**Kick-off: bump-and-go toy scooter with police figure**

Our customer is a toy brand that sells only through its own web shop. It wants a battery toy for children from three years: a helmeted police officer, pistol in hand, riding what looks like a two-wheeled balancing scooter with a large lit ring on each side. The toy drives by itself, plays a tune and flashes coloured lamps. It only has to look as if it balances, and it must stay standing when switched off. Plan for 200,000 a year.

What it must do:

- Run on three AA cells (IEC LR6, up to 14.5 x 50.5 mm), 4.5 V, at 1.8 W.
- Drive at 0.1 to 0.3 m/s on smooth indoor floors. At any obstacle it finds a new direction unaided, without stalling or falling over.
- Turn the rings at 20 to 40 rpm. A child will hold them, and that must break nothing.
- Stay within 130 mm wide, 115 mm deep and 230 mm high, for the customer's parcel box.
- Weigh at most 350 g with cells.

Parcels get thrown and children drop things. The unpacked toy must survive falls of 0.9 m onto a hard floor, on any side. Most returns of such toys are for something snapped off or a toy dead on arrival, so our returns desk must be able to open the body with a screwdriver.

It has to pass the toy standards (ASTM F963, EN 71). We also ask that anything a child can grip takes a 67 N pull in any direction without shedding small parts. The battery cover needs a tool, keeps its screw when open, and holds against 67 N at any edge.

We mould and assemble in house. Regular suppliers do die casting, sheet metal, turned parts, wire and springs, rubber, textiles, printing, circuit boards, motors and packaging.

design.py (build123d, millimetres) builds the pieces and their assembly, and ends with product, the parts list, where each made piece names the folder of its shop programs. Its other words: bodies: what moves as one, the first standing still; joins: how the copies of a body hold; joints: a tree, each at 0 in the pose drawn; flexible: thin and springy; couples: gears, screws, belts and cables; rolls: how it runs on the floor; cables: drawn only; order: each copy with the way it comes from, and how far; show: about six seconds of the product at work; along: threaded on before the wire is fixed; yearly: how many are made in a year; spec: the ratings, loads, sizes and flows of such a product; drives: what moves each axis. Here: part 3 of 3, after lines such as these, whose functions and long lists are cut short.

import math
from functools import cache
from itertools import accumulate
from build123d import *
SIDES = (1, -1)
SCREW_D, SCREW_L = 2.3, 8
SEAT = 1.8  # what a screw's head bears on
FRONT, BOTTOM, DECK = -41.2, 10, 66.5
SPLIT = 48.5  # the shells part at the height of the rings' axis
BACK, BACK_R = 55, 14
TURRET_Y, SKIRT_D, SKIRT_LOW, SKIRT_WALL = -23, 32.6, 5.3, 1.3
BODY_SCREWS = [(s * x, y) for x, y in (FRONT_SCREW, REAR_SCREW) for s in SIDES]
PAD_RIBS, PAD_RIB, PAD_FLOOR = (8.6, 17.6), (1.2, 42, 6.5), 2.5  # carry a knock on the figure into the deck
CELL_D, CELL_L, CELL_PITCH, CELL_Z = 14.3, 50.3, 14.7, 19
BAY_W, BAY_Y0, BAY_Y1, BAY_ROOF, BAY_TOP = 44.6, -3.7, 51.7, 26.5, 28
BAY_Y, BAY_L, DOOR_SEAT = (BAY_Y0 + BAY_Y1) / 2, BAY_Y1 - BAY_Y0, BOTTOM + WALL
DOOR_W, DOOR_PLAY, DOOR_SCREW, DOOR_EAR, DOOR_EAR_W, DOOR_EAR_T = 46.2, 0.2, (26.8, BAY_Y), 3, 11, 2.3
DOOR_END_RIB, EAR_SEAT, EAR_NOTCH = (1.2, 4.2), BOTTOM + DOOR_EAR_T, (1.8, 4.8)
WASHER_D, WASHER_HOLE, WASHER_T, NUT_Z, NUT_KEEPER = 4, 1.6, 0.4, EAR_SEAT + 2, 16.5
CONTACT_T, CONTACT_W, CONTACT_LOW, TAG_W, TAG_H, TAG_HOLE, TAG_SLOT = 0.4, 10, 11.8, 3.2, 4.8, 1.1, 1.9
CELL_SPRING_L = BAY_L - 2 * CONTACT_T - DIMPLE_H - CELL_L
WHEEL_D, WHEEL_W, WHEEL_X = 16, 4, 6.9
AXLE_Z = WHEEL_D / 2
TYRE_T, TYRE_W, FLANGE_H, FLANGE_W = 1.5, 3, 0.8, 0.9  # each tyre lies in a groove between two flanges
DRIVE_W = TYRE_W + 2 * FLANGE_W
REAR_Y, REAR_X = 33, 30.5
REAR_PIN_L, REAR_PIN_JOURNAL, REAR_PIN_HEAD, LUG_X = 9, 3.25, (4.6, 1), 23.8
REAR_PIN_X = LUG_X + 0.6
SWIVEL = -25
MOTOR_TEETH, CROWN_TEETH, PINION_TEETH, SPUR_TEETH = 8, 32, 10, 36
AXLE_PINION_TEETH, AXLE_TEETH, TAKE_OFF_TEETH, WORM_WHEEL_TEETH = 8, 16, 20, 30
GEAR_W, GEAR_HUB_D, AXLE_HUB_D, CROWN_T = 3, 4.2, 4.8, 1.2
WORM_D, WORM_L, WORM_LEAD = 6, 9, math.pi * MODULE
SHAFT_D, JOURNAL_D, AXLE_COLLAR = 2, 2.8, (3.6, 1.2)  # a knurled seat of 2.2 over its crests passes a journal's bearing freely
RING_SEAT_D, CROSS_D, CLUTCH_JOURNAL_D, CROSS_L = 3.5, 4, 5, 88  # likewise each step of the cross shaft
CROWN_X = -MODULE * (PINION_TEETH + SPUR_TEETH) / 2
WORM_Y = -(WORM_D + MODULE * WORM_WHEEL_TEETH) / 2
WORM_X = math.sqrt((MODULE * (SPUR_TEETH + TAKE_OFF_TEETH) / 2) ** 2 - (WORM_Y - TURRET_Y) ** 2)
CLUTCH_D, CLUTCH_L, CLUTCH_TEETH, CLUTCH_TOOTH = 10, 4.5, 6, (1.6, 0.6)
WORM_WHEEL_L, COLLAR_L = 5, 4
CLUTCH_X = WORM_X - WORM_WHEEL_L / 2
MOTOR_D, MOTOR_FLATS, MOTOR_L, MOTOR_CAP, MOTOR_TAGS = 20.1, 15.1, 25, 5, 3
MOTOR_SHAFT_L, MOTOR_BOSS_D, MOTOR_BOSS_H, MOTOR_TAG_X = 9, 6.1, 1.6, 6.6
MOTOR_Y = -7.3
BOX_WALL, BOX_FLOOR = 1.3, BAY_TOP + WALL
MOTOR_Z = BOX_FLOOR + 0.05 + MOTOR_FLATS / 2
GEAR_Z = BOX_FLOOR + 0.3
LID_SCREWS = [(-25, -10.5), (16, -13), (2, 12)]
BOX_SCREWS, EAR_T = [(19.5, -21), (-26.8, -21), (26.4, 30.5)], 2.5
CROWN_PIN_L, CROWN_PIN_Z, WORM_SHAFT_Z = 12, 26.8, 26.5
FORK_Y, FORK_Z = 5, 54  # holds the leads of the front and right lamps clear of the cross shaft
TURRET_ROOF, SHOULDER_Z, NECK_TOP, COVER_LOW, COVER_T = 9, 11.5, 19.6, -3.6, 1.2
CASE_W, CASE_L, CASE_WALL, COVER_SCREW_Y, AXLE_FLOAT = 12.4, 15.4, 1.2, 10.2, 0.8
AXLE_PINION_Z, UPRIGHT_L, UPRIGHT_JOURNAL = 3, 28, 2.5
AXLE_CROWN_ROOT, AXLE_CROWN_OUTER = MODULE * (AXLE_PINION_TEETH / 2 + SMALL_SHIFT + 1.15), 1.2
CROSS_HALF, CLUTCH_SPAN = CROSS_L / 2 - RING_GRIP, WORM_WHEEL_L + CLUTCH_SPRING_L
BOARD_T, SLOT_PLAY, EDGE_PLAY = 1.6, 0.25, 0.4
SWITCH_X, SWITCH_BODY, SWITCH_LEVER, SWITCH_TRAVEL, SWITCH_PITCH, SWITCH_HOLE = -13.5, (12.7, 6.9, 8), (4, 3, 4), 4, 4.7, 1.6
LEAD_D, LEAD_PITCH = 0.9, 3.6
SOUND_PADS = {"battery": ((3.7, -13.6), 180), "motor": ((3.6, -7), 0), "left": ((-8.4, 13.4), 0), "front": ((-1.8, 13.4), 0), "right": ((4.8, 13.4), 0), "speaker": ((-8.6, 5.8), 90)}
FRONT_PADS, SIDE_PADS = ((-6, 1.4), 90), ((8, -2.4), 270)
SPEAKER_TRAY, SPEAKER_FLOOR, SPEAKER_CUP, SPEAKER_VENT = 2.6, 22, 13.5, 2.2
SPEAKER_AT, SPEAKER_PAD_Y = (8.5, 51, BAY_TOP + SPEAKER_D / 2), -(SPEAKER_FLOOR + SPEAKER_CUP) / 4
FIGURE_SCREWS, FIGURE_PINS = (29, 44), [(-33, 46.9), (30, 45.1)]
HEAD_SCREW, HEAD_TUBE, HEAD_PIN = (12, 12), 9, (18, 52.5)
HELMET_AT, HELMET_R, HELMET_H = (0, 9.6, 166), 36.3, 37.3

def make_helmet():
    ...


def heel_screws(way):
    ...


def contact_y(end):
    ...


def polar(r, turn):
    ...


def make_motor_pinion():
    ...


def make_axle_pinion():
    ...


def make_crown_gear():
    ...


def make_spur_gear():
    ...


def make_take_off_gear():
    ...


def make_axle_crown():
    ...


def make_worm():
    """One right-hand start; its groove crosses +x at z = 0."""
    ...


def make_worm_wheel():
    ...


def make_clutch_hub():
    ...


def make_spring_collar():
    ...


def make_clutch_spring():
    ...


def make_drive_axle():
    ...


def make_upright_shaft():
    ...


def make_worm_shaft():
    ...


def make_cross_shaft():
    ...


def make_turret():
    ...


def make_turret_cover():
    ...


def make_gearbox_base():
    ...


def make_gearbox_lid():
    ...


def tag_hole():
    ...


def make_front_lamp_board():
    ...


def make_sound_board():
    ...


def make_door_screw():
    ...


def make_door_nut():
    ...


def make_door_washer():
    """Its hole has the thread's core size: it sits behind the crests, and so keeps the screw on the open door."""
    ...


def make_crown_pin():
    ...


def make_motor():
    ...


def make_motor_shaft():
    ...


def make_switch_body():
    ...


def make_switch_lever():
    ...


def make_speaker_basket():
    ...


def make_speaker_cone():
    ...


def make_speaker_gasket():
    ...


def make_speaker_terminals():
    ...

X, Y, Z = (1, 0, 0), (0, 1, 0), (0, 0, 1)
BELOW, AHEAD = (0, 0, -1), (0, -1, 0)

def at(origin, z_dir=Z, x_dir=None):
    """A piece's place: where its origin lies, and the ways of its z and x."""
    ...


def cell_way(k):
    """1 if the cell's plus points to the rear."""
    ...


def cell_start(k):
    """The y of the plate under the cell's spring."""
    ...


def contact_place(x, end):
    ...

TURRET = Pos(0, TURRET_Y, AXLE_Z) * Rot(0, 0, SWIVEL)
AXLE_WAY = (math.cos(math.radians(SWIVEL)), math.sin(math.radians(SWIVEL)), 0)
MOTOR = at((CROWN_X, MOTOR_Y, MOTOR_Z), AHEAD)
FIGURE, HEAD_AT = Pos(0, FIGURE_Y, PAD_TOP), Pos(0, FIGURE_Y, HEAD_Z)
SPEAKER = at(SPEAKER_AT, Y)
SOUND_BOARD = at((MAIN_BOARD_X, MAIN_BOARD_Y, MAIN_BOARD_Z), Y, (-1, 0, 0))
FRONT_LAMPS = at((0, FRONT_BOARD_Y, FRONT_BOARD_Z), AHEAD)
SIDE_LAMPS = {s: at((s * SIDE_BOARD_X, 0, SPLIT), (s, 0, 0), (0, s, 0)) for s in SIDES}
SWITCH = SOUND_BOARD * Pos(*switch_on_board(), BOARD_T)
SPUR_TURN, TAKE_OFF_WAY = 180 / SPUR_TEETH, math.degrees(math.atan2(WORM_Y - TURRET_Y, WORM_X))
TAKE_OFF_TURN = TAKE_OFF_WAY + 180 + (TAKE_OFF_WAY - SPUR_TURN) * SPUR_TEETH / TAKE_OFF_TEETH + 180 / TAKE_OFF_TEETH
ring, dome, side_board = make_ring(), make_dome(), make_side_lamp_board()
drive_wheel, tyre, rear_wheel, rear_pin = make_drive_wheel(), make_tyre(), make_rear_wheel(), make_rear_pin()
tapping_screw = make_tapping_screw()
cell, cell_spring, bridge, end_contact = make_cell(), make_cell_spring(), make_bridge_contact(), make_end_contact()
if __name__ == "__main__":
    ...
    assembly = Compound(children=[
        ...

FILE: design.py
        Pos(HELMET_AT) * make_helmet(),  # Helmet-1
        Location() * make_gearbox_base(),  # Gearbox base-1
        Location() * make_gearbox_lid(),  # Gearbox lid-1
        MOTOR * make_motor(),  # Motor-1
        MOTOR * make_motor_shaft(),  # Motor shaft-1
        MOTOR * at((0, 0, MOTOR_SHAFT_L), BELOW) * Rot(0, 0, 180 / MOTOR_TEETH) * make_motor_pinion(),  # Motor pinion-1
        Pos(CROWN_X, TURRET_Y, CROWN_PIN_Z) * make_crown_pin(),  # Crown pin-1
        Pos(CROWN_X, TURRET_Y, GEAR_Z) * make_crown_gear(),  # Crown gear-1
        Pos(0, TURRET_Y, GEAR_Z) * Rot(0, 0, SPUR_TURN) * make_spur_gear(),  # Spur gear-1
        TURRET * Pos(0, 0, AXLE_PINION_Z) * make_upright_shaft(),  # Upright shaft-1
        TURRET * Pos(0, 0, AXLE_PINION_Z) * Rot(0, 0, 180 / AXLE_PINION_TEETH) * make_axle_pinion(),  # Axle pinion-1
        TURRET * make_turret(),  # Turret-1
        TURRET * make_turret_cover(),  # Turret cover-1
        TURRET * at((-WHEEL_X - DRIVE_W, 0, 0), X) * make_drive_axle(),  # Drive axle-1
        TURRET * at((AXLE_CROWN_ROOT, 0, 0), (-1, 0, 0)) * make_axle_crown(),  # Axle crown gear-1
        *[TURRET * at((s * WHEEL_X, 0, 0), (s, 0, 0)) * drive_wheel for s in SIDES],  # Drive wheel
        *[TURRET * at((s * (WHEEL_X + FLANGE_W), 0, 0), (s, 0, 0)) * tyre for s in SIDES],  # Tyre
        *[at((s * REAR_X, REAR_Y, AXLE_Z), (s, 0, 0)) * rear_wheel for s in SIDES],  # Rear wheel
        *[at((s * (REAR_PIN_X + REAR_PIN_L), REAR_Y, AXLE_Z), (s, 0, 0)) * rear_pin for s in SIDES],  # Rear pin
        Pos(WORM_X, WORM_Y, WORM_SHAFT_Z) * make_worm_shaft(),  # Worm shaft-1
        Pos(WORM_X, WORM_Y, GEAR_Z) * Rot(0, 0, TAKE_OFF_TURN) * make_take_off_gear(),  # Take-off gear-1
        Pos(WORM_X, WORM_Y, SPLIT) * Rot(0, 0, 90) * make_worm(),  # Worm-1
        at((-CROSS_L / 2, 0, SPLIT), X) * make_cross_shaft(),  # Cross shaft-1
        at((WORM_X - GEAR_W / 2, 0, SPLIT), X, AHEAD) * make_worm_wheel(),  # Worm wheel-1
        at((CLUTCH_X - CLUTCH_L, 0, SPLIT), X, AHEAD) * make_clutch_hub(),  # Clutch hub-1
        at((CLUTCH_X + WORM_WHEEL_L, 0, SPLIT), X) * make_clutch_spring(),  # Clutch spring-1
        at((CLUTCH_X + CLUTCH_SPAN, 0, SPLIT), X) * make_spring_collar(),  # Spring collar-1
        *[contact_place(end * CELL_PITCH / 2, end) * bridge for end in SIDES],  # Bridge contact
        *[contact_place(-end * CELL_PITCH, end) * end_contact for end in SIDES],  # End contact
        *[at((k * CELL_PITCH, cell_start(k), CELL_Z), (0, cell_way(k), 0)) * cell_spring for k in (-1, 0, 1)],  # Cell spring
        *[at((k * CELL_PITCH, cell_start(k) + cell_way(k) * CELL_SPRING_L, CELL_Z), (0, cell_way(k), 0)) * cell for k in (-1, 0, 1)],  # Cell
        SOUND_BOARD * make_sound_board(),  # Sound board-1
        FRONT_LAMPS * make_front_lamp_board(),  # Front lamp board-1
        *[SIDE_LAMPS[s] * side_board for s in SIDES],  # Side lamp board
        SWITCH * make_switch_body(),  # Switch body-1
        SWITCH * make_switch_lever(),  # Switch lever-1
        SPEAKER * make_speaker_basket(),  # Speaker basket-1
        SPEAKER * make_speaker_cone(),  # Speaker cone-1
        SPEAKER * make_speaker_gasket(),  # Speaker gasket-1
        SPEAKER * make_speaker_terminals(),  # Speaker terminals-1
        *[at((x, y, SPLIT - SEAT), BELOW) * tapping_screw for x, y in BODY_SCREWS],  # Screw
        *[at((x, y, BAY_TOP + EAR_T)) * tapping_screw for x, y in BOX_SCREWS],  # Screw
        *[FIGURE * at((0, SEAT, z), Y) * tapping_screw for z in FIGURE_SCREWS],  # Screw
        *[HEAD_AT * at((s * HEAD_SCREW[0], SEAT - HEAD_TUBE, HEAD_SCREW[1]), Y) * tapping_screw for s in SIDES],  # Screw
        *[at((x, y, MOTOR_Z + BOX_WALL)) * tapping_screw for x, y in LID_SCREWS],  # Screw
        *[TURRET * at((0, s * COVER_SCREW_Y, -COVER_T), BELOW) * tapping_screw for s in SIDES],  # Screw
        *[FIGURE * at((x, y, -PAD_FLOOR), BELOW) * tapping_screw for way in SIDES for x, y in heel_screws(way)],  # Screw
        at((*DOOR_SCREW, BOTTOM), BELOW) * make_door_screw(),  # Door screw-1
        Pos(*DOOR_SCREW, EAR_SEAT) * make_door_washer(),  # Door washer-1
        Pos(*DOOR_SCREW, NUT_Z) * make_door_nut(),  # Door nut-1
    ])


# ---------------------------------------------------------------- product


def made(name, material, finish, **more):
    return {name: {"folder": name.lower().replace(" ", "_").replace("-", "_"), "material": material, "finish": finish, **more}}


def copies(name, *numbers):
    return [f"{name}-{n}" for n in numbers]


def put(names, way=None, travel=0, **more):
    return {"put": [names] if isinstance(names, str) else names, **({"from": way, "travel": travel} if way else {}), **more}


def group(name, *steps):
    return {"group": name, "steps": list(steps)}


def hinge(name, moves, point, axis, on="frame"):
    return {"name": name, "type": "hinge", "on": on, "moves": moves, "at": point, "axis": axis}


def wire(colour, *stops):
    """A 28 AWG lead through (point, way) pairs."""
    return {"d": LEAD_D, "finish": f"{colour} plastic", "through": [["frame", list(point), list(way)] for point, way in stops]}


def pad(board, pads, pole, way, top=False):
    """A lead's stop at the plus (0) or minus (1) hole of a pair, on a board's underside or top; way is 1 along the board's z, -1 against it."""
    (x, y), turn = pads
    point = Vector(x, y, BOARD_T * top) + polar(pole * LEAD_PITCH, math.radians(turn))
    return tuple((board * Pos(point)).position), tuple(Plane(board).z_dir * way)


def to_sound_board(name, pole):
    return pad(SOUND_BOARD, SOUND_PADS[name], pole, 1)


TAG_Z, POLES = CONTACT_LOW + tag_hole()[1], ((0, "red"), (1, "black"))
WHITE, BLACK, SKIN, IVORY = "#f2f2f2 plastic", "#141414 plastic", "#f2c9a8 plastic", "#ece6d2 plastic"
ACETAL, STEEL = "acetal (POM)", "cold-heading steel C10C"
MOTOR_NAME, SWITCH_NAME = "small brushed DC motor 130, 6 V, 12500 rpm", "slide switch SPDT, 12.7 x 6.9, 4 mm travel, lever 4"
SPEAKER_NAME = "small loudspeaker 28 x 5, 8 ohm, 0.5 W"
AXLE_OUT = {s: [s * v for v in AXLE_WAY] for s in SIDES}

product = {
    "name": "Balancing Car, a bump-and-go toy scooter with police figure",
    "yearly": 200000,
    "pieces": {
        **made("Lower body", "ABS", WHITE),
        **made("Upper body", "ABS", WHITE),
        **made("Battery door", "PA6-GF30", WHITE),
        **made("Front lens", "PC", "#7f9fe0 clear"),
        **made("Ring", "ABS", "#1634c0 plastic"),
        **made("Dome", "PC", "#b4c0f4 clear"),
        **made("Figure front", "ABS", BLACK),
        **made("Figure back", "ABS", BLACK),
        **made("Pistol", "PVC", BLACK),
        **made("Face shell", "ABS", SKIN),
        **made("Head back", "ABS", SKIN),
        **made("Chin strap", "PVC", "#2c2c2c plastic", flexible=True),
        **made("Helmet", "ABS", "#343434 plastic"),
        **made("Gearbox base", "PA6", IVORY),  # the shafts run straight in both halves, greased
        **made("Gearbox lid", "PA6", IVORY),
        **made("Turret", ACETAL, WHITE),
        **made("Turret cover", ACETAL, WHITE),
        **made("Motor pinion", "PA6", IVORY),
        **made("Crown gear", ACETAL, WHITE),
        **made("Spur gear", "PA6", IVORY),
        **made("Axle pinion", "PA6", IVORY),
        **made("Axle crown gear", ACETAL, WHITE),
        **made("Take-off gear", ACETAL, WHITE),
        **made("Worm", "PA6", IVORY),
        **made("Worm wheel", ACETAL, WHITE),
        **made("Clutch hub", "PA6", IVORY),
        **made("Spring collar", ACETAL, WHITE),
        **made("Drive wheel", "PP", BLACK),
        **made("Tyre", "TPE", "black rubber"),
        **made("Rear wheel", "PP", BLACK),
        **made("Drive axle", STEEL, "nickel"),
        **made("Upright shaft", STEEL, "nickel"),
        **made("Worm shaft", STEEL, "nickel"),
        **made("Cross shaft", STEEL, "nickel"),
        **made("Rear pin", STEEL, "nickel"),
        **made("Clutch spring", "spring steel", "steel"),
        **made("Cell spring", "spring steel", "nickel"),
        **made("Bridge contact", "steel DC01", "nickel"),
        **made("End contact", "steel DC01", "nickel"),
        **made("Sound board", "FR4", "green"),
        **made("Front lamp board", "FR4", "black"),
        **made("Side lamp board", "FR4", "white"),
        "Motor": {"bought": MOTOR_NAME, "material": "steel", "finish": "zinc steel", "grams": 16.6},
        "Motor shaft": {"bought": MOTOR_NAME, "material": "steel", "finish": "steel", "grams": 0.27},
        "Switch body": {"bought": SWITCH_NAME, "material": "zinc steel", "finish": "zinc steel", "grams": 1.54},
        "Switch lever": {"bought": SWITCH_NAME, "material": "pom", "finish": "black plastic", "grams": 0.3},
        "Speaker basket": {"bought": SPEAKER_NAME, "material": "zinc steel", "finish": "zinc steel", "grams": 5.2},
        "Speaker cone": {"bought": SPEAKER_NAME, "material": "paper or polyester film", "finish": "black", "grams": 0.16, "flexible": True},
        "Speaker gasket": {"bought": SPEAKER_NAME, "material": "grey board", "finish": "grey", "grams": 0.08},
        "Speaker terminals": {"bought": SPEAKER_NAME, "material": "epoxy board with solder pads", "finish": "green", "grams": 0.03},
        "Cell": {"bought": "CELL AA", "grams": 23},
        "Crown pin": {"bought": f"ISO2338 {SHAFT_D}x{CROWN_PIN_L}"},
        "Screw": {"bought": f"TAPPING {SCREW_D}x{SCREW_L}"},
        "Door screw": {"bought": "ISO7045 M2x6"},
        "Door washer": {"bought": "nylon retaining washer for M2, 1.6 x 4 x 0.4", "material": "PA6", "finish": IVORY, "grams": 0.01, "flexible": True},
        "Door nut": {"bought": "ISO4032 M2"},
    },
    "bodies": {
        "frame": ["Lower body-1"],
        "rotor": ["Motor shaft-1", "Motor pinion-1"],
        "crown": ["Crown gear-1"],
        "upright": ["Upright shaft-1", "Spur gear-1", "Axle pinion-1"],
        "turret": ["Turret-1", "Turret cover-1", *copies("Screw", 15, 16)],
        "drive wheels": ["Drive axle-1", "Axle crown gear-1", *copies("Drive wheel", 1, 2), *copies("Tyre", 1, 2)],
        "worm": ["Worm shaft-1", "Take-off gear-1", "Worm-1"],
        "rings": ["Cross shaft-1", "Worm wheel-1", "Clutch hub-1", "Clutch spring-1", "Spring collar-1", *copies("Ring", 1, 2), *copies("Dome", 1, 2)],
        "left wheel": ["Rear wheel-1"],
        "right wheel": ["Rear wheel-2"],
        "lever": ["Switch lever-1"],
    },
    "joins": [
        ["Motor pinion-1", "Motor shaft-1", "press"],
        ["Crown pin-1", "Gearbox base-1", "press"],
        ["Door washer-1", "Door screw-1", "press"],
        *[[gear, "Upright shaft-1", "press"] for gear in ("Spur gear-1", "Axle pinion-1")],
        *[[gear, "Worm shaft-1", "press"] for gear in ("Take-off gear-1", "Worm-1")],
        *[[hub, "Drive axle-1", "press"] for hub in ("Axle crown gear-1", *copies("Drive wheel", 1, 2))],
        *[[hub, "Cross shaft-1", "press"] for hub in ("Clutch hub-1", "Spring collar-1", *copies("Ring", 1, 2))],
        *[[f"Tyre-{n}", f"Drive wheel-{n}", "press"] for n in (1, 2)],  # stretched over a flange, and by 3 % in the groove
        *[[f"Dome-{n}", f"Ring-{n}", "snap"] for n in (1, 2)],
        *[[part, "Lower body-1", "press"] for name in ("Rear pin", "Bridge contact", "End contact") for part in copies(name, 1, 2)],  # by a knurl, and by barbs
        ["Cell spring-1", "Bridge contact-2", "solder"],
        ["Cell spring-2", "Bridge contact-1", "solder"],
        ["Cell spring-3", "End contact-2", "solder"],
        ["Switch body-1", "Sound board-1", "solder"],
        ["Figure back-1", "Figure front-1", "glue"],  # solvent cement along the whole seam, out to both fists
        ["Chin strap-1", "Face shell-1", "glue"],
        ["Helmet-1", "Face shell-1", "glue"],
        ["Helmet-1", "Head back-1", "glue"],
    ],
    "joints": [
        hinge("motor", "rotor", [CROWN_X, MOTOR_Y, MOTOR_Z], Y),
        hinge("crown gear", "crown", [CROWN_X, TURRET_Y, GEAR_Z], Z),
        hinge("upright shaft", "upright", [0, TURRET_Y, GEAR_Z], Z),
        hinge("swivel", "turret", [0, TURRET_Y, BAY_TOP], Z),
        hinge("drive axle", "drive wheels", [0, TURRET_Y, AXLE_Z], AXLE_WAY, on="turret"),  # one end also floats in its slot
        hinge("worm shaft", "worm", [WORM_X, WORM_Y, GEAR_Z], Z),
        hinge("light rings", "rings", [0, 0, SPLIT], X),
        hinge("left rear wheel", "left wheel", [REAR_X, REAR_Y, AXLE_Z], X),
        hinge("right rear wheel", "right wheel", [-REAR_X, REAR_Y, AXLE_Z], X),
        {"name": "switch", "type": "slide", "on": "frame", "moves": "lever", "at": [SWITCH_X, BACK, SPLIT], "axis": [-1, 0, 0], "range": [0, SWITCH_TRAVEL]},
    ],
    "couples": [
        {"follows": "crown gear", "drive": "motor", "ratio": MOTOR_TEETH / CROWN_TEETH, "between": ["Crown gear-1", "Motor pinion-1"]},
        {"follows": "upright shaft", "drive": "crown gear", "ratio": -PINION_TEETH / SPUR_TEETH, "between": ["Spur gear-1", "Crown gear-1"]},
        {"follows": "drive axle", "drive": "upright shaft", "ratio": -AXLE_PINION_TEETH / AXLE_TEETH, "between": ["Axle crown gear-1", "Axle pinion-1"]},
        {"follows": "worm shaft", "drive": "upright shaft", "ratio": -SPUR_TEETH / TAKE_OFF_TEETH, "between": ["Take-off gear-1", "Spur gear-1"]},
        {"follows": "light rings", "drive": "worm shaft", "ratio": 1 / WORM_WHEEL_TEETH, "between": ["Worm wheel-1", "Worm-1"]},
    ],
    # At 4.5 V the motor gives 0.7 mN m near 7,000 rpm: 28.8 to 1 makes 0.2 m/s, and 240 to 1 turns the rings at 29 rpm.
    # That is 1.8 N at the floor, and the tyres slip at 1.2 N, so a wall does not stall it.
    "drives": [{"joint": "motor", "by": ["Motor-1", "Motor shaft-1"], "rated": 0.0007, "peak": 0.0027, "speed": 42000}],
    "rolls": {"along": AHEAD, "wheels": [["drive axle", "Tyre-1"], ["left rear wheel", "Rear wheel-1"], ["right rear wheel", "Rear wheel-2"]], "driven_by": "drive axle"},
    # One rail: three AA cells, 4.5 V, 0.4 A running and 0.9 A at stall, through a 0.75 A resettable fuse and the slide switch on the sound board. The switch cuts everything.
    # Transistor Q4 opens the motor's circuit for 5 ms each second, and stays open after two readings without voltage from the motor.
    # Motor, 0.25 A at its rated load: across the rail by the "motor" pair, through Q4 and its own resettable fuse, which holds 0.25 A and is sure to trip at 0.5 A.
    # Blocked, its 6 ohm draw 0.75 A from a stiff supply, and 0.55 to 0.6 A behind the cells and both fuses.
    # Front lamps, 45 mA: transistor Q2, by the "front" pair. Side lamps, 2 x 45 mA: Q3, by the "left" and "right" pairs. Speaker, 0.1 A: Q1, by the "speaker" pair.
    # No lead crosses a joint, and the toy has no sensor. All leads are soldered, outside the body: those of the contacts before these are pushed in.
    "cables": [
        wire("red", *[((-CELL_PITCH, BAY_Y1 - CONTACT_T - LEAD_D / 2, z), Z) for z in (TAG_Z, BAY_ROOF + TAG_H + 2)], ((-11.4, 50.4, 38), X), ((-7.8, 49.4, 34.2), BELOW), ((-11.2, 48.3, 30.4), (-1, 0, 0)), pad(SOUND_BOARD, SOUND_PADS["battery"], 0, -1, top=True)),
        wire("black", ((CELL_PITCH, contact_y(-1) + CONTACT_T / 2, TAG_Z), Y), ((CELL_PITCH - 1, 20, 31.4), Y), ((2, 32, 29.6), (-1, 0.3, 0)), to_sound_board("battery", 1)),
        *[wire(colour, ((CROWN_X + (1 - 2 * n) * MOTOR_TAG_X, MOTOR_Y + MOTOR_L + MOTOR_TAGS, MOTOR_Z), Y), ((-9.7 - 8.4 * n, 32, MOTOR_Z + 3), (0.6 * n - 0.6, 1, 0)), to_sound_board("motor", n)) for n, colour in POLES],
        *[wire(colour, pad(FRONT_LAMPS, FRONT_PADS, n, -1), ((CROWN_X + 0.5 - n, FORK_Y - 5, FORK_Z + 0.6), Y), ((CROWN_X + 0.5 - n, FORK_Y + 5, FORK_Z + 0.6), Y), to_sound_board("front", n)) for n, colour in POLES],
        *[wire(colour, pad(SIDE_LAMPS[1], SIDE_PADS, n, -1), ((15, 19, 50 - 2 * n), (-1, 1, 0.3)), to_sound_board("left", n)) for n, colour in POLES],
        *[wire(colour, pad(SIDE_LAMPS[-1], SIDE_PADS, n, -1), ((-23 + n, -9 - n, 50 - 1.5 * n), (1, -0.2, 1)), ((CROWN_X - 0.5 + n, FORK_Y - 4, FORK_Z + 1.6), Y), ((CROWN_X - 0.5 + n, FORK_Y + 4, FORK_Z + 1.6), Y), to_sound_board("right", n)) for n, colour in POLES],
        *[wire("yellow", pad(SOUND_BOARD, SOUND_PADS["speaker"], n, -1), ((2.3 + 1.5 * n, 38 - 1.5 * n, 50.3 + 2 * n), X), (tuple((SPEAKER * Pos(3 * n - 1.5, SPEAKER_PAD_Y, -SPEAKER_TRAY - 1.1)).position), Y)) for n in (0, 1)],
    ],
    "order": [
        group("upright shaft", put("Upright shaft-1"), put("Axle pinion-1", BELOW, 8)),
        *[group(f"wheel {n}", put(f"Drive wheel-{n}"), put(f"Tyre-{n}", AXLE_OUT[s], 6)) for n, s in ((1, 1), (2, -1))],
        group("axle", put("Drive axle-1"), put("Axle crown gear-1", AXLE_OUT[1], 14), put("@wheel 1", AXLE_OUT[1], 8), put("@wheel 2", AXLE_OUT[-1], 8)),
        group("take-off", put("Worm shaft-1"), put("Take-off gear-1", BELOW, 14)),
        group("motor", put(["Motor-1", "Motor shaft-1"]), put("Motor pinion-1", AHEAD, 8)),

        group("gearbox", put("Gearbox base-1"), put("Crown pin-1", Z, 14), put("Turret-1", BELOW, 28), put("@upright shaft", BELOW, 36),
              put("Spur gear-1", Z, 12),  # the turret is still open, and the shaft's foot stands on an anvil in it
              put("@axle", BELOW, 15), put("Turret cover-1", BELOW, 12), put(copies("Screw", 15, 16), BELOW, 12),
              put("Crown gear-1", Z, 12), put("@take-off", Z, 14), put("@motor", Z, 16), put("Gearbox lid-1", Z, 20), put(copies("Screw", 12, 13, 14), Z, 16),
              put("Worm-1", Z, 12)),  # on the bench, with an anvil under its shaft's foot
        group("cross shaft", put("Cross shaft-1"), put("Clutch hub-1", (-1, 0, 0), 52), put("Worm wheel-1", X, 47), put("Clutch spring-1", X, 42), put("Spring collar-1", X, 32)),
        group("front bridge", put("Bridge contact-2"), put("Cell spring-1", Y, 6)),
        group("rear bridge", put("Bridge contact-1"), put("Cell spring-2", AHEAD, 6)),
        group("minus contact", put("End contact-2"), put("Cell spring-3", Y, 6)),
        group("sound board", put("Sound board-1"), put(["Switch body-1", "Switch lever-1"], Y, 6)),
        group("figure", put("Figure front-1"), put("Pistol-1", Y, 12), put("Figure back-1", Y, 20), put(copies("Screw", 8, 9), Y, 22), put("Face shell-1", AHEAD, 30), put("Head back-1", Y, 30),
              put(copies("Screw", 10, 11), Y, 50), put("Chin strap-1", AHEAD, 30), put("Helmet-1", Z, 55)),
        group("top", put("Upper body-1"), put("@figure", Z, 10), put(copies("Screw", 17, 18, 19, 20), BELOW, 30)),
        group("door", put("Battery door-1"), put("Door washer-1", Z, 5)),
        put("Lower body-1"),
        put("Door nut-1", Z, 40),
        *[put(name, BELOW, 28) for name in ("@front bridge", "@rear bridge", "@minus contact", "End contact-1")],
        *[put(f"{name}-{n}", (s, 0, 0), 14) for n, s in ((1, 1), (2, -1)) for name in ("Rear wheel", "Rear pin")],
        put("@gearbox", Z, 55),
        put(copies("Screw", 5, 6, 7), Z, 32),
        put("Front lens-1", Z, 20),
        put(["Front lamp board-1", *copies("Side lamp board", 1, 2)], Z, 22),
        put("@sound board", Z, 28),
        put(["Speaker basket-1", "Speaker cone-1", "Speaker gasket-1", "Speaker terminals-1"], Z, 28),
        put("@cross shaft", turn={"at": [0, WORM_Y + WORM_D / 2, SPLIT], "axis": X, "angle": 12}, path=[[0, 1.4, 0.6], [0, 0, 25]]),  # its wheel rolls down the worm into the saddles
        put("@top", Z, 25),
        put(copies("Screw", 1, 2, 3, 4), BELOW, 50),
        *[put(f"Ring-{n}", (s, 0, 0), 24) for n, s in ((1, 1), (2, -1))],  # between two rams on the bare hubs
        *[put(f"Dome-{n}", (s, 0, 0), 14) for n, s in ((1, 1), (2, -1))],
        *[put(name, BELOW, 22) for name in copies("Cell", 1, 2, 3)],
        put("@door", turn={"at": [-DOOR_W / 2 - 1.2, BAY_Y, DOOR_SEAT + 0.15], "axis": Y, "angle": 14}, path=[[3, 0, -0.7], [0, 0, -15]]),
        put("Door screw-1", BELOW, 10),  # it already hangs in its washer, backed out, when the door swings in
    ],
    "show": [
        {"light": True, "seconds": 0.3},
        {"move": {"swivel": -SWIVEL}, "seconds": 0.3},
        {"move": {"motor": 36000}, "seconds": 2, "steady": True},
        {"move": {"swivel": 360 - SWIVEL, "motor": 50000}, "seconds": 1.7, "steady": True},
        {"move": {"motor": 86400}, "seconds": 2, "steady": True},
    ],
    "spec": {"size": [116, 100, 203], "grams": 310, "volts": 4.5, "watts": 1.8},
}
